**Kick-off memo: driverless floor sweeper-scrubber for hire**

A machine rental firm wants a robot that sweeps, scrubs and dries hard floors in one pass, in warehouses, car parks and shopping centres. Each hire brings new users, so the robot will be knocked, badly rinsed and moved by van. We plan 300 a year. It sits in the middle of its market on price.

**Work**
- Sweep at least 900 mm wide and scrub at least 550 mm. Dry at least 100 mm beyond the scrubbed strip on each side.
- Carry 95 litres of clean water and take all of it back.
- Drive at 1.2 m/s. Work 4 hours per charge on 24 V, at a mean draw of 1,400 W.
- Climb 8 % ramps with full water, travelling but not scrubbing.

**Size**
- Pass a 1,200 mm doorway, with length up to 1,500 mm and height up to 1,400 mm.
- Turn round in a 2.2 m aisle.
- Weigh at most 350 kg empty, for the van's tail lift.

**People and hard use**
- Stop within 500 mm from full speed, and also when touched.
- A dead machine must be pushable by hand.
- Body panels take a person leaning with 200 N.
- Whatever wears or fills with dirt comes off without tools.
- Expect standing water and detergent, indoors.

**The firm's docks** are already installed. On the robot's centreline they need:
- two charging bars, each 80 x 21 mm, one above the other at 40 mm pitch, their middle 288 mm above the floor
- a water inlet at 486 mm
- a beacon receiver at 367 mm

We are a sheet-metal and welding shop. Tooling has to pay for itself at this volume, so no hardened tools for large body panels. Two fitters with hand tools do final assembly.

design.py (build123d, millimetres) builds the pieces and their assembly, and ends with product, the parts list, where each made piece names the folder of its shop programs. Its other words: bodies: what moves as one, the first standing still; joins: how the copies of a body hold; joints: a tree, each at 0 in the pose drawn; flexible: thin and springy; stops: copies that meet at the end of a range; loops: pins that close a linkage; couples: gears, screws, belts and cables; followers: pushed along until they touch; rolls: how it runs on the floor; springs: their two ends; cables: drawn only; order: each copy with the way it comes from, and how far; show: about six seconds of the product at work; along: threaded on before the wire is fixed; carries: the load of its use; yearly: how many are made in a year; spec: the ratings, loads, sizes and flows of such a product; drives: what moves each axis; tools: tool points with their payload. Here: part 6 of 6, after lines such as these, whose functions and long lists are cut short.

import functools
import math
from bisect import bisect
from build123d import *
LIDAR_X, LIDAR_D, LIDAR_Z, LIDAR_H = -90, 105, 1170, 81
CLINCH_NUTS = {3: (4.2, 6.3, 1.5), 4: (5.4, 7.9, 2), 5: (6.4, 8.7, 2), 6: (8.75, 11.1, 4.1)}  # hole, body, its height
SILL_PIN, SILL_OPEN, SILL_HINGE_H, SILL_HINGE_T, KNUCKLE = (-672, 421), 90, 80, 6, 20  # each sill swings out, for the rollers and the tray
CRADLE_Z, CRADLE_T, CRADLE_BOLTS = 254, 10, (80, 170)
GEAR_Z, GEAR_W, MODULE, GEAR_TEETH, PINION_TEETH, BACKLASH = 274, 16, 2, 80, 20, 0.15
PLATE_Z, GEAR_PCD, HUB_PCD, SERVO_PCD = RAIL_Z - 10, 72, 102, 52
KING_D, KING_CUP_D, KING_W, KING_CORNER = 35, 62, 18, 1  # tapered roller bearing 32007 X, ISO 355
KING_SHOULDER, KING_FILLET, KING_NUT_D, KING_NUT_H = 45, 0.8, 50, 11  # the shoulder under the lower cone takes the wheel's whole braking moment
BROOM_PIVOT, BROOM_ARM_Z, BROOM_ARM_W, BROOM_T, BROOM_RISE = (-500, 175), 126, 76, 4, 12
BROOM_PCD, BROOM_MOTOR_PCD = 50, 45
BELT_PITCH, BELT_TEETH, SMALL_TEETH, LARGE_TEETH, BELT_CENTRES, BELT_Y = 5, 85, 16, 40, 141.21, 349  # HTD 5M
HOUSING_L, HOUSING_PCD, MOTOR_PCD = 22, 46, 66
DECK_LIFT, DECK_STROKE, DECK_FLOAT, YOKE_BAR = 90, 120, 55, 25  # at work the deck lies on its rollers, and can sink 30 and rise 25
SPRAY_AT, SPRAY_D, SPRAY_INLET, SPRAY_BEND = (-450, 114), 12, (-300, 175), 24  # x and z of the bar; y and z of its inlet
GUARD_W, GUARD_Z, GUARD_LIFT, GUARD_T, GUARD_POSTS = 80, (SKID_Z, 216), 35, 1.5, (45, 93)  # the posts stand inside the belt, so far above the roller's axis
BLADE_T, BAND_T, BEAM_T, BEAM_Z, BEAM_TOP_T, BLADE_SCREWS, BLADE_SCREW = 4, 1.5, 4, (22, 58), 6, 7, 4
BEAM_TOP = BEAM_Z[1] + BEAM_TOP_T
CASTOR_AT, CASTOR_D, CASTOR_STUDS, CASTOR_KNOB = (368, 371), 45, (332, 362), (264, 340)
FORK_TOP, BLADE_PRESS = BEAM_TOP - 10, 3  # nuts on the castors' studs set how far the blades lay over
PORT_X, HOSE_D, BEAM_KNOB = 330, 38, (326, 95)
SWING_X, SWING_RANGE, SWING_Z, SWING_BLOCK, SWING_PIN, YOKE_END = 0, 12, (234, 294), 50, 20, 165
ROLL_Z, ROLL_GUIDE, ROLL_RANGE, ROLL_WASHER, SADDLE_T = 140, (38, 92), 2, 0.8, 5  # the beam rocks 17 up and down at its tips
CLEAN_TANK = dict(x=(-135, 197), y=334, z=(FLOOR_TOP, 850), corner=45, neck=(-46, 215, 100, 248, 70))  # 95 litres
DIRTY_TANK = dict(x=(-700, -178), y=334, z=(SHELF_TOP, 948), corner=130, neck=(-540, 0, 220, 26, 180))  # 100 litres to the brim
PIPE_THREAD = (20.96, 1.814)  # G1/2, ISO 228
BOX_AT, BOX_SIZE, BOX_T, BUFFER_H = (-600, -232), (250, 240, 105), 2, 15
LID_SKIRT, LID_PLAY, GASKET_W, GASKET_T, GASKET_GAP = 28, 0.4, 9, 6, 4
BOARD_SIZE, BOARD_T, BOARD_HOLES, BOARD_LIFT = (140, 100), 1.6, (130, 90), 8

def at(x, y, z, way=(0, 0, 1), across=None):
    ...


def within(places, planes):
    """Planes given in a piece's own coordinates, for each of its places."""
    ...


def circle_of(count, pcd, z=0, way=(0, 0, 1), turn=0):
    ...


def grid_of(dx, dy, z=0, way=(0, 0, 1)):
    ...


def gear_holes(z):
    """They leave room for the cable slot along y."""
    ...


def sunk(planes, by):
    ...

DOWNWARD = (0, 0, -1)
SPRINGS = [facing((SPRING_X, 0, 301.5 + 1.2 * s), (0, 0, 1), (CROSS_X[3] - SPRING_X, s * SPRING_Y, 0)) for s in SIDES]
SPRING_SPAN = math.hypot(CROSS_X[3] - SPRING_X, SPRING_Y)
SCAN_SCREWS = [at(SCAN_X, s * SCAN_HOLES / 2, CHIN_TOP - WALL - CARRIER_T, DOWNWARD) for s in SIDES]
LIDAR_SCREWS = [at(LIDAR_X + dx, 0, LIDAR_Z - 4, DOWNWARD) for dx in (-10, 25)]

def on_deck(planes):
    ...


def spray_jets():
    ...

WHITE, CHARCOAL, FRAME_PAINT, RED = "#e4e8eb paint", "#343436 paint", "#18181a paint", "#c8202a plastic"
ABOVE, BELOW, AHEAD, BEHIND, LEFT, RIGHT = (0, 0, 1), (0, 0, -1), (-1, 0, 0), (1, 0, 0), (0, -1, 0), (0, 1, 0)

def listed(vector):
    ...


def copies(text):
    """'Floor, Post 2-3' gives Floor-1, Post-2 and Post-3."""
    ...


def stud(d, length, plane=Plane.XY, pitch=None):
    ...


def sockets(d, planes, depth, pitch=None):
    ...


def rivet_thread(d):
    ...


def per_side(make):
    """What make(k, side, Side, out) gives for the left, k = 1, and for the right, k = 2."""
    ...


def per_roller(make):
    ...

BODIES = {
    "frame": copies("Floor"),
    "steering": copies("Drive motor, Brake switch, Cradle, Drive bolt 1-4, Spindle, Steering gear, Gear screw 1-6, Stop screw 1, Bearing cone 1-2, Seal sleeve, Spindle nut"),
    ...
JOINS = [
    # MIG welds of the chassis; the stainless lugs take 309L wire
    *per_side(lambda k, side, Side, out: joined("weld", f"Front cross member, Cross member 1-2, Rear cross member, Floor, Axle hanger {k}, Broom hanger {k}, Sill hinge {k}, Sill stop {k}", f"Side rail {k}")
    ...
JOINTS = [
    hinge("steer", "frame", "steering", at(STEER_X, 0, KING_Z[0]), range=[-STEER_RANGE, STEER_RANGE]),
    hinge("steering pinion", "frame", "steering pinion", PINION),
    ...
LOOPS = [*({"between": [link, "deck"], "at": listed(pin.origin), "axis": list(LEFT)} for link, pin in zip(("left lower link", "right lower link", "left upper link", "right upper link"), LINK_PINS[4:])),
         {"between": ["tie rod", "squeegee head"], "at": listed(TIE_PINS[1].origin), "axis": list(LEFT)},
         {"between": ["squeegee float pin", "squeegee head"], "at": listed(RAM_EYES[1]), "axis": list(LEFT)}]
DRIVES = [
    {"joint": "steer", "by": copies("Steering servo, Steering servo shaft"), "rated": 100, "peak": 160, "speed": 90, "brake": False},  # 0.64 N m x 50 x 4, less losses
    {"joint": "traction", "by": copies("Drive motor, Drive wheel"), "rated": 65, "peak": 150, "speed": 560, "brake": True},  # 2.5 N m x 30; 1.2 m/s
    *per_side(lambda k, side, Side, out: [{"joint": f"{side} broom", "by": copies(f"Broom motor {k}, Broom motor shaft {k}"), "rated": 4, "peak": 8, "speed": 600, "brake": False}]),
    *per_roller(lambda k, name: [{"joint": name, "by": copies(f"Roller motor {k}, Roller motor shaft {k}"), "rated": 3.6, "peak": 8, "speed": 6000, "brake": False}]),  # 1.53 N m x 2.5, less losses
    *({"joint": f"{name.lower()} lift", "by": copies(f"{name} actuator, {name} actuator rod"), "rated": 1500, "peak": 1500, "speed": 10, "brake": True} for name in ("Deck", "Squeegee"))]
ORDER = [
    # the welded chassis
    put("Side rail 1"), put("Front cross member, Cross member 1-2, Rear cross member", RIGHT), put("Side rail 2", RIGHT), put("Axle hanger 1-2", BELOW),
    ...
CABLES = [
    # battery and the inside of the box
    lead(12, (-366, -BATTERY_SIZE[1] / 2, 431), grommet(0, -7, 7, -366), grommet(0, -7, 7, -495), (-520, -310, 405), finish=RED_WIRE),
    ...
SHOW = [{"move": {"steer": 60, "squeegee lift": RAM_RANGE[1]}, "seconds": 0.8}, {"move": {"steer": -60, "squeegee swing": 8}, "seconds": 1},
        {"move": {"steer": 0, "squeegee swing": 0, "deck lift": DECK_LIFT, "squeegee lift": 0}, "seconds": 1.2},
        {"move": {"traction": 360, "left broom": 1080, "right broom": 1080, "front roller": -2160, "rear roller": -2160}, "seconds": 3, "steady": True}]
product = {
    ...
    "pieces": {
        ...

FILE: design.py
        "Broom hanger": {"folder": "broom_hanger", "material": "mild steel S235", "finish": FRAME_PAINT},
        "Swing plate": {"folder": "swing_plate", "material": "mild steel S235", "finish": FRAME_PAINT},
        "Lug": {"folder": "lug", "material": "stainless steel 304", "finish": "stainless steel"},
        "Hinge tab": {"folder": "hinge_tab", "material": "mild steel S235", "finish": FRAME_PAINT},
        "Nose stud": {"folder": "nose_stud", "material": "mild steel S235", "finish": FRAME_PAINT},
        "Tail stud": {"folder": "tail_stud", "material": "mild steel S235", "finish": FRAME_PAINT},
        "Sill hinge": {"folder": "sill_hinge", "material": "mild steel S235", "finish": FRAME_PAINT},
        "Sill stop": {"folder": "sill_stop", "material": "mild steel S235", "finish": FRAME_PAINT},
        "Rivet nut": {"bought": "blind rivet nut M6, knurled steel, thin rim, as set in a 3 mm wall", "finish": "zinc steel", "material": "steel", "grams": 3.4, "threads": rivet_thread(6)},
        "Small rivet nut": {"bought": "blind rivet nut M5, knurled steel, thin rim, as set in a 3 mm wall", "finish": "zinc steel", "material": "steel", "grams": 1.2, "threads": rivet_thread(5)},
        "Board nut": {"bought": "CLINCH M3"},
        "Box nut": {"bought": "CLINCH M4"},
        "Small clinch nut": {"bought": "CLINCH M5"},
        "Clinch nut": {"bought": "CLINCH M6"},
        # steering and traction
        "Drive motor": {"bought": "wheel drive 250 x 80, PU tyre, 24 V 800 W motor, 30:1 gearbox, spring brake with hand release and its sealed two-channel switch, two-channel encoder", "finish": "#1c1c1e paint", "material": "cast aluminium and steel", "grams": 16500, "threads": sockets(10, grid_of(*CRADLE_BOLTS, CRADLE_Z), 22)},
        "Drive wheel": {"bought": "wheel drive 250 x 80, PU tyre, 24 V 800 W motor, 30:1 gearbox, spring brake with hand release and its sealed two-channel switch, two-channel encoder", "finish": "#202022 plastic", "material": "polyurethane on cast iron", "grams": 8500},
        "Brake lever": {"bought": "wheel drive 250 x 80, PU tyre, 24 V 800 W motor, 30:1 gearbox, spring brake with hand release and its sealed two-channel switch, two-channel encoder", "finish": "#1c1c1e paint", "material": "steel", "grams": 55},
        "Brake switch": {"bought": "wheel drive 250 x 80, PU tyre, 24 V 800 W motor, 30:1 gearbox, spring brake with hand release and its sealed two-channel switch, two-channel encoder", "finish": "#1c1c1e plastic", "material": "PA6", "grams": 15},
        "Cradle": {"folder": "cradle", "material": "mild steel S235", "finish": FRAME_PAINT, "threads": sockets(8, gear_holes(CRADLE_T), CRADLE_T)},
        "Drive bolt": {"bought": "ISO4017 M10x30"},
        "Spindle": {"folder": "spindle", "material": "steel C45", "finish": "blackened steel"},
        "Steering gear": {"folder": "steering_gear", "material": "steel C45", "finish": "blackened steel"},
        "Gear screw": {"bought": "ISO4762 M8x35"},
        "Stop screw": {"bought": "ISO4762 M8x10"},
        "Steering hub": {"folder": "steering_hub", "material": "steel C45", "finish": "blackened steel"},
        "Hub screw": {"bought": "ISO4762 M8x20"},
        "Bearing cone": {"bought": "tapered roller bearing 32007 X, 35 x 62 x 18", "finish": "ground steel", "material": "bearing steel 100Cr6", "grams": 152},
        "Bearing cup": {"bought": "tapered roller bearing 32007 X, 35 x 62 x 18", "finish": "ground steel", "material": "bearing steel 100Cr6", "grams": 73},
        "Spindle seal": {"bought": "rotary shaft seal 45 x 62 x 7, type A, NBR", "finish": "black rubber", "material": "rubber", "grams": 20},
        "Seal sleeve": {"bought": "ground seal sleeve 35 x 45 x 8, hardened", "finish": "ground steel", "material": "bearing steel 100Cr6", "grams": 39},
        "Spindle nut": {"bought": "self-locking shaft nut GUK M35 x 1.5", "finish": "zinc steel", "material": "steel", "grams": 70, "threads": sockets(KING_D, [at(0, 0, KING_NUT_H)], KING_NUT_H, 1.5)},
        "Steering servo": {"bought": "servo motor 24 V 200 W with 50:1 planetary gearbox, absolute encoder and CAN driver", "finish": "black paint", "material": "steel and aluminium", "grams": 2400, "threads": sockets(5, circle_of(4, SERVO_PCD, turn=45), 12)},
        "Steering servo shaft": {"bought": "servo motor 24 V 200 W with 50:1 planetary gearbox, absolute encoder and CAN driver", "finish": "steel", "material": "steel", "grams": 70},
        "Servo screw": {"bought": "ISO4762 M5x20"},
        "Steering pinion": {"folder": "steering_pinion", "material": "steel C45", "finish": "blackened steel"},
        "Pinion set screw": {"bought": "ISO4026 M5x8"},
        # rear wheels
        "Stub axle": {"folder": "stub_axle", "material": "steel C45", "finish": "zinc steel"},
        "Axle nut": {"bought": "ISO4035 M20x1.5"},
        "Wheel centre": {"bought": "wheel 250 x 76, polyurethane tread on a cast centre, seats for two 6205 bearings and a hub cap, 400 kg", "finish": "#3c4043 paint", "material": "cast aluminium", "grams": 3700},
        "Wheel tread": {"bought": "wheel 250 x 76, polyurethane tread on a cast centre, seats for two 6205 bearings and a hub cap, 400 kg", "finish": "#615e4d plastic", "material": "polyurethane", "grams": 480},
        "Wheel bearing inner ring": {"bought": "sealed ball bearing 6205-2RS, 25 x 52 x 15", "finish": "ground steel", "material": "bearing steel 100Cr6", "grams": 46},
        "Wheel bearing outer ring": {"bought": "sealed ball bearing 6205-2RS, 25 x 52 x 15", "finish": "ground steel", "material": "bearing steel 100Cr6", "grams": 82},
        "Wheel spacer": {"bought": "bearing spacer sleeve 25 x 32 x 21", "finish": "zinc steel", "material": "steel", "grams": 50},
        "Cap ring": {"bought": "ORING 63x2"},
        "Wheel cap": {"folder": "wheel_cap", "material": "ABS", "finish": "#b9babc plastic"},
        "Cap plug": {"bought": "hole plug 50 mm, head 58", "finish": "black plastic", "material": "PA6", "grams": 8},
        # brooms
        "Broom arm": {"folder": "broom_arm", "material": "mild steel S235", "finish": FRAME_PAINT},
        "Pivot screw": {"bought": "shoulder screw 10 x 10, M8, ISO 7379, 12.9 zinc-nickel", "finish": "zinc steel", "material": "alloy steel", "grams": 20, "threads": [stud(8, 13)]},
        "Pivot nut": {"bought": "ISO4032 M8"},
        "Height screw": {"bought": "ISO4017 M8x20"},
        "Height nut": {"bought": "ISO4032 M8"},
        "Broom motor": {"bought": "planetary gear motor 60 mm, 24 V 60 W, 30:1, 100 rpm, 4 N m, lip seal", "finish": "black paint", "material": "steel", "grams": 1600, "threads": sockets(5, circle_of(4, BROOM_MOTOR_PCD, turn=45), 12)},
        "Broom motor shaft": {"bought": "planetary gear motor 60 mm, 24 V 60 W, 30:1, 100 rpm, 4 N m, lip seal", "finish": "steel", "material": "steel", "grams": 45},
        "Broom motor screw": {"bought": "ISO7380 M5x12"},
        "Broom hub": {"folder": "broom_hub", "material": "aluminium 6061-T6", "finish": "aluminium"},
        "Broom set screw": {"bought": "ISO4026 M5x8"},
        "Broom": {"bought": "side broom 300 mm, nylon bristles", "finish": "#141414 plastic", "material": "PA6", "grams": 55},
        "Bristles": {"bought": "side broom 300 mm, nylon bristles", "finish": "#141414 plastic", "material": "PA6", "grams": 130, "flexible": True},
        "Broom knob": {"bought": "star knob 25, M5x20 stainless stud, DIN 6336", "finish": "black plastic", "material": "PA6 on steel", "grams": 10, "threads": [stud(5, 20)]},
        # scrub deck
        "Deck housing": {"folder": "deck_housing", "material": "stainless steel 304", "finish": "stainless steel"},
        "Tray shelf": {"folder": "tray_shelf", "material": "stainless steel 304", "finish": "stainless steel"},
        "Drive side": {"folder": "drive_side", "material": "stainless steel 304", "finish": "stainless steel"},
        "Idler side": {"folder": "idler_side", "material": "stainless steel 304", "finish": "stainless steel"},
        "Idler plate": {"folder": "idler_plate", "material": "stainless steel 304", "finish": "stainless steel"},
        "Deck horn": {"folder": "deck_horn", "material": "stainless steel 304", "finish": "stainless steel"},
        "Lifting bar": {"folder": "lifting_bar", "material": "stainless steel 304", "finish": "stainless steel"},
        "Deck lug": {"folder": "deck_lug", "material": "stainless steel 304", "finish": "stainless steel"},
        "Spray bar": {"folder": "spray_bar", "material": "stainless steel 304", "finish": "stainless steel"},
        "Spray plug": {"bought": "ribbed tube plug for 12 x 1.5 tube", "finish": "black plastic", "material": "LDPE", "grams": 1},
        "Idler dowel": {"bought": "ISO2338 6x12"},
        "Tray knob": {"bought": "star knob 32, M6x12 stud, DIN 6336", "finish": "black plastic", "material": "PA6 on steel", "grams": 14, "threads": [stud(6, 12)]},
        "Idler knob": {"bought": "star knob 25, M5x10 stud, DIN 6336", "finish": "black plastic", "material": "PA6 on steel", "grams": 8, "threads": [stud(5, 10)]},
        "Roller housing": {"folder": "roller_housing", "material": "aluminium 6061-T6", "finish": "aluminium"},
        "Housing screw": {"bought": "ISO7380 M5x16"},
        "Roller bearing inner ring": {"bought": "sealed ball bearing 6002-2RS, 15 x 32 x 9", "finish": "ground steel", "material": "bearing steel 100Cr6", "grams": 10},
        "Roller bearing outer ring": {"bought": "sealed ball bearing 6002-2RS, 15 x 32 x 9", "finish": "ground steel", "material": "bearing steel 100Cr6", "grams": 20},
        "Drive shaft": {"folder": "drive_shaft", "material": "stainless steel 303", "finish": "stainless steel"},
        "Idler shaft": {"folder": "idler_shaft", "material": "stainless steel 303", "finish": "stainless steel"},
        "Cross pin": {"bought": "ISO2338 6x36"},
        "Circlip": {"bought": "shaft circlip DIN 471 15 x 1, groove 14.3 x 1.1", "finish": "blackened steel", "material": "spring steel", "grams": 0.7, "flexible": True},
        "Key": {"bought": "parallel key DIN 6885 A 5 x 5 x 20", "finish": "steel", "material": "steel C45", "grams": 4},
        "Roller": {"bought": "cylindrical scrubbing brush 110 x 650, PP bristles", "finish": "#b3261e plastic", "material": "PP", "grams": 1700},
        "Roller motor": {"bought": "brushless motor 80 mm, 24 V 400 W, 2500 rpm, Hall sensors, IP65", "finish": "black paint", "material": "steel and aluminium", "grams": 2800, "threads": sockets(5, circle_of(4, MOTOR_PCD, turn=45), 12)},
        "Roller motor shaft": {"bought": "brushless motor 80 mm, 24 V 400 W, 2500 rpm, Hall sensors, IP65", "finish": "steel", "material": "steel", "grams": 35},
        "Roller motor screw": {"bought": "ISO7380 M5x16"},
        "Small pulley": {"bought": "timing pulley 16-5M-15, bore 10, one set screw", "finish": "aluminium", "material": "aluminium 6061", "grams": 24, "threads": sockets(4, [at(10, 0, 14, (1, 0, 0))], 5)},
        "Large pulley": {"bought": "timing pulley 40-5M-15, bore 15, keyway and one set screw", "finish": "aluminium", "material": "aluminium 6061", "grams": 175, "threads": sockets(4, [at(20, 0, 14, (1, 0, 0))], 10.2)},
        "Pulley set screw": {"bought": "ISO4026 M4x6"},
        "Belt": {"bought": f"timing belt HTD 5M, 15 wide, endless, {BELT_TEETH * BELT_PITCH} long, {BELT_TEETH} teeth", "finish": "black rubber", "material": "rubber", "grams": 24, "flexible": True},
        "Tray": {"folder": "tray", "material": "stainless steel 304", "finish": "polished stainless steel"},
        "Tray nut": {"bought": "self-clinching nut M6, hardened, for stainless sheet", "finish": "stainless steel", "material": "stainless steel", "grams": 2.3, "threads": sockets(6, [at(0, 0, CLINCH_NUTS[6][2])], 5)},
        "Guard post": {"bought": "hexagon standoff M5 x 35, male-female, A2", "finish": "stainless steel", "material": "stainless steel", "grams": 14, "threads": [stud(5, 8), *sockets(5, [at(0, 0, GUARD_LIFT)], 10)]},
        "Belt guard": {"folder": "belt_guard", "material": "stainless steel 304", "finish": "stainless steel"},
        "Guard screw": {"bought": "ISO7380 M5x8"},
        "Flap": {"folder": "flap", "material": "rubber NR", "finish": "#2b2b2c rubber"},
        "Flap strip": {"folder": "flap_strip", "material": "stainless steel 304", "finish": "stainless steel"},
        "Flap knob": {"bought": "star knob 25, M5x10 stainless stud, DIN 6336", "finish": "black plastic", "material": "PA6 on steel", "grams": 8, "threads": [stud(5, 10)]},
        "Deck link": {"folder": "deck_link", "material": "mild steel S235", "finish": FRAME_PAINT},
        "Link bush": {"bought": "polymer flange bush 10 x 12 x 9", "finish": "dark grey plastic", "material": "filled PA6", "grams": 0.7},
        "Deck actuator": {"bought": "electric linear actuator 24 V, 1500 N, 10 mm/s, stroke 120, self-locking, settable end switches, IP65", "finish": "aluminium", "material": "aluminium and steel", "grams": 750},
        "Deck actuator rod": {"bought": "electric linear actuator 24 V, 1500 N, 10 mm/s, stroke 120, self-locking, settable end switches, IP65", "finish": "chrome", "material": "stainless steel", "grams": 300},
        "Squeegee actuator": {"bought": "electric linear actuator 24 V, 1500 N, 10 mm/s, stroke 50, self-locking, slotted rod eye, settable end switches, IP65", "finish": "aluminium", "material": "aluminium and steel", "grams": 670},
        "Squeegee actuator rod": {"bought": "electric linear actuator 24 V, 1500 N, 10 mm/s, stroke 50, self-locking, slotted rod eye, settable end switches, IP65", "finish": "chrome", "material": "stainless steel", "grams": 230},
        "Eye pin": {"bought": "shoulder screw 6 x 30, M5, ISO 7379, 12.9 zinc-nickel", "finish": "zinc steel", "material": "alloy steel", "grams": 11, "threads": [stud(5, 9.5)]},
        "Eye nut": {"bought": "ISO7040 M5"},
        # squeegee
        "Swing pin": {"bought": "shoulder screw 20 x 60, M16, ISO 7379, 12.9 zinc-nickel", "finish": "zinc steel", "material": "alloy steel", "grams": 250, "threads": [stud(16, 22)]},
        "Swing block": {"folder": "swing_block", "material": "mild steel S235", "finish": FRAME_PAINT},
        "Swing bush": {"bought": "polymer flange bush 20 x 22 x 20", "finish": "dark grey plastic", "material": "filled PA6", "grams": 1.6},
        "Swing tube": {"folder": "swing_tube", "material": "mild steel S235", "finish": FRAME_PAINT},
        "Swing cheek": {"folder": "swing_cheek", "material": "mild steel S235", "finish": FRAME_PAINT},
        "Post washer": {"bought": "ISO7089 M5"},
        "Spring post": {"bought": "shoulder screw 6 x 12, M5, ISO 7379, 12.9 zinc-nickel", "finish": "zinc steel", "material": "alloy steel", "grams": 7, "threads": [stud(5, 9.5)]},
        "Centring spring": {"bought": "extension spring 1.4 x 11, free length 115, 0.45 N/mm, with loops", "finish": "stainless steel", "material": "stainless steel 304", "grams": 28},
        "Squeegee arm": {"folder": "squeegee_arm", "material": "stainless steel 304", "finish": "stainless steel"},
        "Tie rod": {"bought": "turnbuckle link M10 with two rod ends and lock nuts, 190 to 220 between centres, stainless", "finish": "stainless steel", "material": "stainless steel", "grams": 220},
        "Head plate": {"folder": "head_plate", "material": "stainless steel 304", "finish": "stainless steel"},
        "Head cheek": {"folder": "head_cheek", "material": "stainless steel 304", "finish": "stainless steel"},
        "Head lug": {"folder": "head_lug", "material": "stainless steel 304", "finish": "stainless steel"},
        "Roll washer": {"bought": "thrust washer 10.2 x 22 x 0.8, PTFE", "finish": "white plastic", "material": "PTFE", "grams": 0.5},
        "Roll screw": {"bought": "shoulder screw 10 x 6, M8, ISO 7379, 12.9 zinc-nickel", "finish": "zinc steel", "material": "alloy steel", "grams": 18, "threads": [stud(8, 13)]},
        "Beam saddle": {"folder": "beam_saddle", "material": "stainless steel 304", "finish": "stainless steel"},
        "Beam top": {"folder": "beam_top", "material": "stainless steel 304", "finish": "#8d9295 paint"},
        "Front wall": {"folder": "front_wall", "material": "stainless steel 304", "finish": "#8d9295 paint"},
        "Rear wall": {"folder": "rear_wall", "material": "stainless steel 304", "finish": "#8d9295 paint"},
        "Suction port": {"folder": "suction_port", "material": "stainless steel 304", "finish": "#8d9295 paint"},
        "Front blade": {"folder": "front_blade", "material": "rubber NR", "finish": "#77797a rubber"},
        "Rear blade": {"folder": "rear_blade", "material": "rubber NR", "finish": "#c8202a rubber"},
        "Front band": {"folder": "front_band", "material": "stainless steel 304", "finish": "stainless steel"},
        "Rear band": {"folder": "rear_band", "material": "stainless steel 304", "finish": "stainless steel"},
        "Blade screw": {"bought": "knurled thumb screw M4x10, DIN 464, stainless", "finish": "stainless steel", "material": "stainless steel", "grams": 9, "threads": [stud(4, 10)]},
        "Beam knob": {"bought": "low star knob 36, M6x12 stud", "finish": RED, "material": "PA6 on steel", "grams": 16, "threads": [stud(6, 12)]},
        "Castor knob": {"bought": "flat star knob 36, M6x12 stud", "finish": RED, "material": "PA6 on steel", "grams": 10, "threads": [stud(6, 12)]},
        "Guide roller": {"bought": "wall guide roller 88 x 24, bore 10, polyurethane", "finish": RED, "material": "polyurethane", "grams": 130},
        "Guide pin": {"bought": "shoulder screw 10 x 25, M8, ISO 7379, 12.9 zinc-nickel", "finish": "zinc steel", "material": "alloy steel", "grams": 30, "threads": [stud(8, 13)]},
        "Guide nut": {"bought": "ISO4032 M8"},
        "Castor dowel": {"bought": "ISO2338 4x10", "finish": "stainless steel"},
        "Castor bracket": {"folder": "castor_bracket", "material": "stainless steel 304", "finish": "stainless steel"},
        "Castor fork": {"bought": "castor 45 mm with two M6 studs, rubber wheel", "finish": "#3a3f41 paint", "material": "steel", "grams": 90, "threads": [stud(6, 28, at(x - CASTOR_AT[0], 0, FORK_TOP + 28)) for x in CASTOR_STUDS]},
        "Castor wheel": {"bought": "castor 45 mm with two M6 studs, rubber wheel", "finish": "black plastic", "material": "PA6", "grams": 30},
        "Castor nut": {"bought": "wing knob M6, brass thread", "finish": RED, "material": "PA6", "grams": 6, "threads": sockets(6, [at(0, 0, 10)], 10)},
        "Setting nut": {"bought": "ISO4032 M6"},
        # water and air
        "Clean tank": {"folder": "clean_tank", "material": "HDPE", "finish": "#d9dcd6 plastic"},
        "Dirty tank": {"folder": "dirty_tank", "material": "HDPE", "finish": "#6f7477 plastic"},
        "Clean strap": {"bought": "ratchet strap 25 mm, polyester, 1.7 m, with two bolt-on end plates", "finish": "#1d1d1f plastic", "material": "polyester and steel", "grams": 300},
        "Dirty strap": {"bought": "ratchet strap 25 mm, polyester, 1.4 m, with two bolt-on end plates", "finish": "#1d1d1f plastic", "material": "polyester and steel", "grams": 290},
        "Strap screw": {"bought": "ISO7380 M6x16"},
        "Water barb": {"bought": "spin-weld hose barb for 12 mm hose, HDPE", "finish": "white plastic", "material": "HDPE", "grams": 5},
        "Filler cap": {"bought": "vented push-in filler cap for a 70 mm neck, TPE", "finish": "#e4e8eb rubber", "material": "TPE", "grams": 40},
        "Outlet boss": {"bought": "spin-weld boss G1/2, HDPE", "finish": "white plastic", "material": "HDPE", "grams": 9, "threads": sockets(PIPE_THREAD[0], [at(0, 0, 14)], 13, PIPE_THREAD[1])},
        "Stop cock": {"bought": "angle ball cock G1/2 with a barb for 12 mm hose", "finish": "grey plastic", "material": "PP", "grams": 35, "threads": [stud(PIPE_THREAD[0], 12, at(0, 0, 0), PIPE_THREAD[1])]},
        "Stop cock lever": {"bought": "angle ball cock G1/2 with a barb for 12 mm hose", "finish": "blue plastic", "material": "PP", "grams": 5},
        "Drain barb": {"bought": "spin-weld elbow for 32 mm hose, HDPE", "finish": "white plastic", "material": "HDPE", "grams": 25},
        "Drain clip": {"bought": "spring clip for 44 mm pipe, one M5 hole", "finish": "black plastic", "material": "PP", "grams": 8},
        "Clip screw": {"bought": "ISO7380 M5x16"},
        "Clip nut": {"bought": "ISO7040 M5"},
        "Drain cuff": {"bought": "drain cuff with plug for 32 mm hose", "finish": "black rubber", "material": "rubber", "grams": 90},
        "Port seal": {"bought": "tank sealing bush for a 92 mm pipe in a 100 mm hole, EPDM", "finish": "black rubber", "material": "rubber", "grams": 22},
        "Strainer elbow": {"bought": "lift-out tank elbow for 38 mm hose, with a twist-off strainer basket of 0.6 l", "finish": "grey plastic", "material": "PP", "grams": 150},
        "Strainer basket": {"bought": "lift-out tank elbow for 38 mm hose, with a twist-off strainer basket of 0.6 l", "finish": "grey plastic", "material": "PP", "grams": 55},
        "Float elbow": {"bought": "lift-out tank elbow for 38 mm hose, with float shut-off and demister in a twist-off cage", "finish": "grey plastic", "material": "PP", "grams": 190},
        "Float cage": {"bought": "lift-out tank elbow for 38 mm hose, with float shut-off and demister in a twist-off cage", "finish": "grey plastic", "material": "PP", "grams": 85},
        "Clean probe": {"bought": "capacitive level probe 24 V, 470 long, open-collector PWM output", "finish": "black plastic", "material": "PP", "grams": 80},
        "Dirty probe": {"bought": "capacitive level probe 24 V, 200 long, open-collector PWM output", "finish": "black plastic", "material": "PP", "grams": 50},
        "Probe seal": {"bought": "tank sealing bush for a 10 mm stem in a 16 mm hole, EPDM", "finish": "black rubber", "material": "rubber", "grams": 2},
        "Tank hatch": {"bought": "push-in inspection hatch 180 mm with EPDM seal", "finish": "black plastic", "material": "PP", "grams": 200},
        "Hatch seal": {"bought": "push-in inspection hatch 180 mm with EPDM seal", "finish": "black rubber", "material": "rubber", "grams": 14},
        "Vacuum shelf": {"folder": "vacuum_shelf", "material": "mild steel S235", "finish": FRAME_PAINT},
        "Mast screw": {"bought": "ISO7380 M6x16"},
        "Buffer": {"bought": "rubber buffer mount 20 x 15 M6, stud and tapped hole", "finish": "black rubber", "material": "steel and rubber", "grams": 16, "threads": [stud(6, 10), *sockets(6, [at(0, 0, BUFFER_H)], 8)]},
        "Vacuum motor": {"bought": "two-stage bypass vacuum motor 24 V 550 W", "finish": "zinc steel", "material": "steel", "grams": 2700},
        "Buffer screw": {"bought": "ISO7380 M6x8"},
        "Water filter": {"bought": "in-line water strainer 1/2 inch with bowl and bracket", "finish": "#b9b7b6 plastic", "material": "PP", "grams": 260},
        "Filter screw": {"bought": "ISO7380 M6x16"},
        # electrics
        "Battery": {"bought": "lithium iron phosphate battery 25.6 V 230 Ah with protection board for 200 A (400 A for 10 s), thermistor and service socket", "finish": "#22324a paint", "material": "steel case", "grams": 45000},
        "Battery screw": {"bought": "ISO4762 M6x12"},
        "Computer": {"bought": "fanless industrial computer 12 V 40 W with inertial unit, CAN, Ethernet, USB 3 and 4G", "finish": "aluminium", "material": "aluminium", "grams": 1500},
        "Traction controller": {"bought": "traction motor controller 24 V 120 A with brake output, safe torque off, encoder loop-through and CAN", "finish": "aluminium", "material": "aluminium", "grams": 1200},
        "Roller controller": {"bought": "brushless motor controller 24 V 40 A with CAN", "finish": "aluminium", "material": "aluminium", "grams": 350},
        "Pump": {"bought": "diaphragm water pump 24 V 30 W, 3 l/min", "finish": "black plastic", "material": "PP and steel", "grams": 650},
        "Water valve": {"bought": "solenoid water valve 24 V 5 W, normally closed", "finish": "black plastic", "material": "PP and steel", "grams": 160},
        "Unit screw": {"bought": "ISO7380 M5x10"},
        "Electrical box": {"folder": "electrical_box", "material": "steel DC01", "finish": "#9a9fa3 paint"},
        "Box lid": {"folder": "box_lid", "material": "steel DC01", "finish": "#9a9fa3 paint"},

        "Box gasket": {"bought": f"self-adhesive sealing strip {GASKET_W} x {GASKET_T}, closed-cell EPDM foam", "finish": "black rubber", "material": "foam", "grams": 5},
        "Grommet": {"bought": "membrane grommet IP54 for a 40 mm hole in 2 mm sheet, for several cables within 34", "finish": "black rubber", "material": "rubber", "grams": 4},
        "Floor grommet": {"bought": "rubber grommet for a 40 mm hole in 4 mm sheet, bore 34", "finish": "black rubber", "material": "rubber", "grams": 5},
        "Small grommet": {"bought": "rubber grommet for a 20 mm hole in sheet to 4 mm, bore 14", "finish": "black rubber", "material": "rubber", "grams": 2},
        "Main fuse": {"bought": "fuse holder with ANL fuse 175 A 32 V", "finish": "grey plastic", "material": "PA6 and copper", "grams": 170},
        "Contactor": {"bought": "two-pole contactor 24 V coil, 200 A, with mirror contact", "finish": "grey plastic", "material": "PA6 and copper", "grams": 420},
        "Power relay": {"bought": "power relay 24 V coil, 70 A", "finish": "grey plastic", "material": "PA6 and copper", "grams": 60},
        "Charge diode": {"bought": "ideal diode module 32 V 60 A", "finish": "aluminium", "material": "aluminium", "grams": 70},
        "Converter": {"bought": "isolated converter 24 V to 12 V, 120 W, with remote on/off", "finish": "grey plastic", "material": "PA6 and copper", "grams": 300},
        "Safety relay": {"bought": "configurable two-channel safety relay 24 V with encoder speed monitor, field-select outputs and CAN", "finish": "grey plastic", "material": "PA6 and copper", "grams": 150},
        "Fuse block": {"bought": "covered nine-way fuse block 32 V, two buses, with four MIDI and five blade fuses of 2 to 80 A", "finish": "grey plastic", "material": "PA6 and copper", "grams": 260},
        "Box screw": {"bought": "ISO7380 M4x8"},
        "Board post": {"bought": "hexagon standoff M3 x 8, male-female", "finish": "brass", "material": "brass", "grams": 1.5, "threads": [stud(3, 5), *sockets(3, [at(0, 0, BOARD_LIFT)], 6)]},
        "Control board": {"folder": "control_board", "material": "FR4", "finish": "green plastic"},
        "Board screw": {"bought": "ISO7380 M3x6"},
        "Lidar bracket": {"folder": "lidar_bracket", "material": "mild steel S235", "finish": FRAME_PAINT},
        "Lidar": {"bought": "16-line 3D lidar 12 V 8 W, Ethernet", "finish": "#b4b7ba paint", "material": "aluminium", "grams": 760, "threads": sockets(6, [at(p.origin.X - LIDAR_X, 0, 0, DOWNWARD) for p in LIDAR_SCREWS], 10)},
        "Lidar window": {"bought": "16-line 3D lidar 12 V 8 W, Ethernet", "finish": "#0c0c0e plastic", "material": "PC", "grams": 70},
        "Lidar screw": {"bought": "ISO7380 M6x12"},
        # bumper
        "Bumper carrier": {"folder": "bumper_carrier", "material": "mild steel S235", "finish": FRAME_PAINT},
        "Chin tab": {"folder": "chin_tab", "material": "mild steel S235", "finish": FRAME_PAINT},
        "Carrier screw": {"bought": "ISO7380 M6x16"},
        "Chin": {"folder": "chin", "material": "ABS", "finish": CHARCOAL},
        "Chin screw": {"bought": "ISO7380 M5x12", "finish": "zinc steel"},
        "Safety edge": {"bought": "self-adhesive safety edge 26 x 26, EPDM, two-channel", "finish": "#1d1d1f rubber", "material": "rubber", "grams": 420},
        "Scanner": {"bought": "2D safety lidar 12 V 3 W, IP65, Ethernet, M12 plugs, with protective fields chosen by paired inputs, and two self-testing outputs", "finish": "#101012 plastic", "material": "PC", "grams": 150, "threads": sockets(4, [at(0, p.origin.Y, 0, DOWNWARD) for p in SCAN_SCREWS], 8)},
        "Scanner screw": {"bought": "ISO7380 M4x10"},
        "Scanner bracket": {"folder": "scanner_bracket", "material": "mild steel S235", "finish": FRAME_PAINT},
        "Scanner bolt": {"bought": "ISO7380 M5x16"},
        "Scanner nut": {"bought": "ISO7040 M5"},
        # lower shells
        "Nose": {"folder": "nose", "material": "ABS", "finish": CHARCOAL},
        "Nose screw": {"bought": "ISO7380 M5x12", "finish": "zinc steel"},
        "Light diffuser": {"folder": "light_diffuser", "material": "acrylic", "finish": "#4aa8ff plastic"},
        "Light tape": {"bought": "blue LED strip 24 V 7 W in a silicone sleeve, self-adhesive", "finish": "#85d2ff plastic", "material": "silicone", "grams": 40, "flexible": True},
        "Dock cup": {"folder": "dock_cup", "material": "ABS", "finish": "#1b1b1d plastic"},
        "Fill coupling": {"bought": "bulkhead water coupling M16 x 1.5 with check valve", "finish": "black plastic", "material": "acetal", "grams": 14, "threads": [stud(16, 16, pitch=1.5)]},
        "Coupling nut": {"bought": "ISO4035 M16x1.5"},
        "Docking eye": {"bought": "infrared docking receiver 12 V, 34 mm, with a switching output", "finish": "#101012 plastic", "material": "PC", "grams": 20},
        "Contact block": {"folder": "contact_block", "material": "ABS", "finish": "black plastic"},
        "Contact backing": {"folder": "contact_backing", "material": "ABS", "finish": "black plastic"},
        "Contact": {"folder": "contact", "material": "copper", "finish": "copper"},
        "Contact sleeve": {"bought": "spacer sleeve 4.3 x 7 x 10, brass", "finish": "brass", "material": "brass", "grams": 2},
        "Contact washer": {"bought": "washer 4.3 x 12 x 2, brass", "finish": "brass", "material": "brass", "grams": 1.7},
        "Contact screw": {"bought": "ISO7380 M4x16"},
        "Sonar": {"bought": "twin ultrasonic sensor 12 V, RS-485, IP67", "finish": "#161618 plastic", "material": "ABS", "grams": 24},
        "Sonar can": {"bought": "twin ultrasonic sensor 12 V, RS-485, IP67", "finish": "aluminium", "material": "aluminium", "grams": 1},
        "Side bracket": {"folder": "side_bracket", "material": "stainless steel 304", "finish": "stainless steel"},
        "Quarter bracket": {"folder": "quarter_bracket", "material": "stainless steel 304", "finish": "stainless steel"},
        "Quarter screw": {"bought": "ISO7380 M5x12"},
        "Bracket screw": {"bought": "ISO7380 M6x16"},
        "Left quarter": {"folder": "left_quarter", "material": "ABS", "finish": CHARCOAL},
        "Right quarter": {"folder": "right_quarter", "material": "ABS", "finish": CHARCOAL},
        "Left sill": {"folder": "left_sill", "material": "ABS", "finish": CHARCOAL},
        "Right sill": {"folder": "right_sill", "material": "ABS", "finish": CHARCOAL},
        "Left slot trim": {"folder": "left_slot_trim", "material": "PA12", "finish": CHARCOAL},
        "Right slot trim": {"folder": "right_slot_trim", "material": "PA12", "finish": CHARCOAL},
        "Left liner": {"folder": "left_liner", "material": "mild steel S235", "finish": FRAME_PAINT},
        "Right liner": {"folder": "right_liner", "material": "mild steel S235", "finish": FRAME_PAINT},
        "Sill bar": {"folder": "sill_bar", "material": "mild steel S235", "finish": FRAME_PAINT},
        "Sill knuckle": {"folder": "sill_knuckle", "material": "mild steel S235", "finish": FRAME_PAINT},
        "Sill pin": {"bought": "shoulder screw 10 x 80, M8, ISO 7379, 12.9 zinc-nickel", "finish": "zinc steel", "material": "alloy steel", "grams": 64, "threads": [stud(8, 13)]},
        "Sill nut": {"bought": "ISO4032 M8"},
        "Left door": {"folder": "left_door", "material": "ABS", "finish": CHARCOAL},
        "Right door": {"folder": "right_door", "material": "ABS", "finish": CHARCOAL},
        "Tail": {"folder": "tail", "material": "ABS", "finish": CHARCOAL},
        "Tail screw": {"bought": "ISO7380 M5x12"},
        "Door hinge": {"folder": "door_hinge", "material": "stainless steel 304", "finish": "stainless steel"},
        "Door pin": {"bought": "shoulder screw 6 x 4, M5, ISO 7379, 12.9 zinc-nickel", "finish": "zinc steel", "material": "alloy steel", "grams": 5, "threads": [stud(5, 9.5)]},
        "Door magnet": {"bought": "MAGNET 20x6"},
        "Door strike": {"folder": "door_strike", "material": "mild steel S235", "finish": "zinc steel"},
        # upper shells
        "Hood": {"folder": "hood", "material": "ABS", "finish": WHITE},
        "Neck seal": {"bought": "self-adhesive edge seal for a 4 mm panel, closed-cell EPDM foam, joined to a ring", "finish": "black rubber", "material": "foam", "grams": 10},
        "Front hood bracket": {"folder": "front_hood_bracket", "material": "mild steel S235", "finish": "zinc steel"},
        "Rear hood bracket": {"folder": "rear_hood_bracket", "material": "mild steel S235", "finish": "zinc steel"},
        "Hood screw": {"bought": "ISO7380 M6x16"},
        "Nose panel": {"folder": "nose_panel", "material": "ABS", "finish": WHITE},
        "Left frame": {"folder": "left_frame", "material": "ABS", "finish": "white plastic"},
        "Right frame": {"folder": "right_frame", "material": "ABS", "finish": "white plastic"},
        "Left cover": {"folder": "left_cover", "material": "ABS", "finish": WHITE},
        "Right cover": {"folder": "right_cover", "material": "ABS", "finish": WHITE},
        "Left handle block": {"folder": "left_handle_block", "material": "PA12", "finish": "white plastic"},
        "Right handle block": {"folder": "right_handle_block", "material": "PA12", "finish": "white plastic"},
        "Cover insert": {"bought": "INSERT M4x4"},
        "Cover screw": {"bought": "ISO7380 M4x8", "finish": "zinc steel"},
        "Camera": {"bought": "depth camera 5 V 2 W, USB 3", "finish": "#08080a plastic", "material": "aluminium and glass", "grams": 60},
        "Handle": {"folder": "handle", "material": "stainless steel 304", "finish": "polished stainless steel"},
        "Handle washer": {"bought": "large washer ISO 7093 M8, 8.4 x 24 x 2", "finish": "zinc steel", "material": "steel", "grams": 6},
        "Handle screw": {"bought": "ISO4762 M8x20"},
        "Turret": {"folder": "turret", "material": "ABS", "finish": WHITE},
        "Screen": {"bought": "7 inch touch screen 12 V 5 W with adhesive gasket", "finish": "#101012 plastic", "material": "glass and aluminium", "grams": 450},
        "Stop button": {"bought": "low-profile emergency stop button, 22 mm hole, 40 mm head, latching, 2 NC, 24 V 3 A", "finish": "#c9ccce plastic", "material": "PA6", "grams": 42, "threads": [stud(22, 14, pitch=1.5)]},
        "Stop button head": {"bought": "low-profile emergency stop button, 22 mm hole, 40 mm head, latching, 2 NC, 24 V 3 A", "finish": RED, "material": "PA6", "grams": 14},
        "Key switch": {"bought": "flush key switch, 22 mm hole, 2 NO, 24 V 10 A", "finish": "#c9ccce plastic", "material": "PA6", "grams": 32, "threads": [stud(22, 14, pitch=1.5)]},
        "Key switch barrel": {"bought": "flush key switch, 22 mm hole, 2 NO, 24 V 10 A", "finish": "chrome", "material": "zinc", "grams": 20},
        "Panel nut": {"bought": "panel nut M22 x 1.5", "finish": "grey plastic", "material": "PA6", "grams": 3, "threads": sockets(22, [at(0, 0, 6)], 6, 1.5)},
        "Lid": {"folder": "lid", "material": "ABS", "finish": WHITE},
        "Lid grip": {"folder": "lid_grip", "material": "ABS", "finish": WHITE},
        "Lid rest": {"folder": "lid_rest", "material": "ABS", "finish": "white plastic"},
        "Tie mount": {"bought": "screw-on cable tie mount for M4", "finish": "white plastic", "material": "PA6", "grams": 1},
        "Roof screw": {"bought": "ISO7380 M4x16", "finish": "zinc steel"},
        "Roof nut": {"bought": "ISO10511 M4"},
        "Fixed leaf": {"bought": "torque hinge 50 x 50, 2.5 N m, for M4", "finish": WHITE, "material": "zinc die-cast", "grams": 50},
        "Moving leaf": {"bought": "torque hinge 50 x 50, 2.5 N m, for M4", "finish": WHITE, "material": "zinc die-cast", "grams": 35},
        "Hinge screw": {"bought": "ISO7380 M4x20"},
        "Hinge nut": {"bought": "ISO10511 M4"},
    },
    "bodies": BODIES, "joins": JOINS, "joints": JOINTS, "loops": LOOPS, "drives": DRIVES, "cables": CABLES, "order": ORDER, "show": SHOW,
    "couples": [{"follows": "steering pinion", "drive": "steer", "ratio": -GEAR_TEETH / PINION_TEETH, "between": copies("Steering pinion, Steering gear")},
                *per_roller(lambda k, name: [{"follows": f"{name} rotor", "drive": name, "between": copies(f"Small pulley {k}, Large pulley {k}"), "belt": f"Belt-{k}"}])],
    "stops": [*per_side(lambda k, side, Side, out: [{"joint": f"{side} broom float", "at": 0, "between": copies(f"Broom arm {k}, Height screw {k}")},
                                                    {"joint": f"{side} broom float", "at": BROOM_RISE, "between": copies(f"Broom arm {k}, Broom hanger {k}")},
                                                    {"joint": "squeegee swing", "at": out[1] * SWING_RANGE, "between": copies(f"Swing tube, Stop screw {k + 3}")},
                                                    {"joint": "squeegee roll", "at": out[1] * ROLL_RANGE, "between": copies(f"Beam saddle, Roll screw {k + 1}")},
                                                    {"joint": f"{side} sill", "at": 0, "between": copies(f"Sill bar {k}, Door magnet {k + 2}")},
                                                    {"joint": f"{side} sill", "at": SILL_OPEN, "between": copies(f"{Side} sill, Sill hinge {k}")}])],
    # deck and squeegee hang by their weight at the ends of their slots, until the floor carries them
    "followers": [{"joint": "deck float", "between": copies("Deck lug, Eye pin 2"), "toward": -1}, {"joint": "squeegee float.slide", "between": copies("Eye pin 4, Squeegee actuator rod"), "toward": -1}],
    "springs": [{"copy": f"Centring spring-{k + 1}", "from": ["swing yoke", listed(p.origin)], "to": ["frame", listed(p.origin + p.x_dir * SPRING_SPAN)]} for k, p in enumerate(SPRINGS)],
    "rolls": {"along": list(AHEAD), "wheels": [["traction", "Drive wheel-1"], ["left wheel", "Wheel tread-1"], ["right wheel", "Wheel tread-2"]], "driven_by": "traction"},
    "carries": [{"on": ["Clean tank-1"], "newtons": 930}, {"on": ["Dirty tank-1"], "newtons": 930}],
    "tools": [{"on": f"{name} tank-1", "at": [sum(tank["x"]) / 2, 0, sum(tank["z"]) / 2], "payload_kg": 95} for name, tank in (("Clean", CLEAN_TANK), ("Dirty", DIRTY_TANK))],
    "spec": {"grams": 300000,
             # the mean while scrubbing: rollers 510, vacuum 480, traction 220, computer and sensors 85, brooms 40, pump and light 40, steering 25; the battery holds 5.9 kWh
             "volts": 24, "watts": 1400, "run_hours": 4,
             # clean water from the spray bar's inlet to its last jet; dirty water from between the blades up the suction port
             "flows": [{"of": "water", "in": [SPRAY_AT[0], SPRAY_INLET[0], SPRAY_INLET[1] + DECK_LIFT - 2], "out": listed(on_deck(within([at(SPRAY_AT[0], 0, SPRAY_AT[1])], sunk(spray_jets(), 0.5)))[-1].origin), "bore": 1.5},
                       {"of": "water", "in": [PORT_X, 0, BEAM_Z[0]], "out": [PORT_X, 0, BEAM_TOP + 35], "bore": 30}]}}
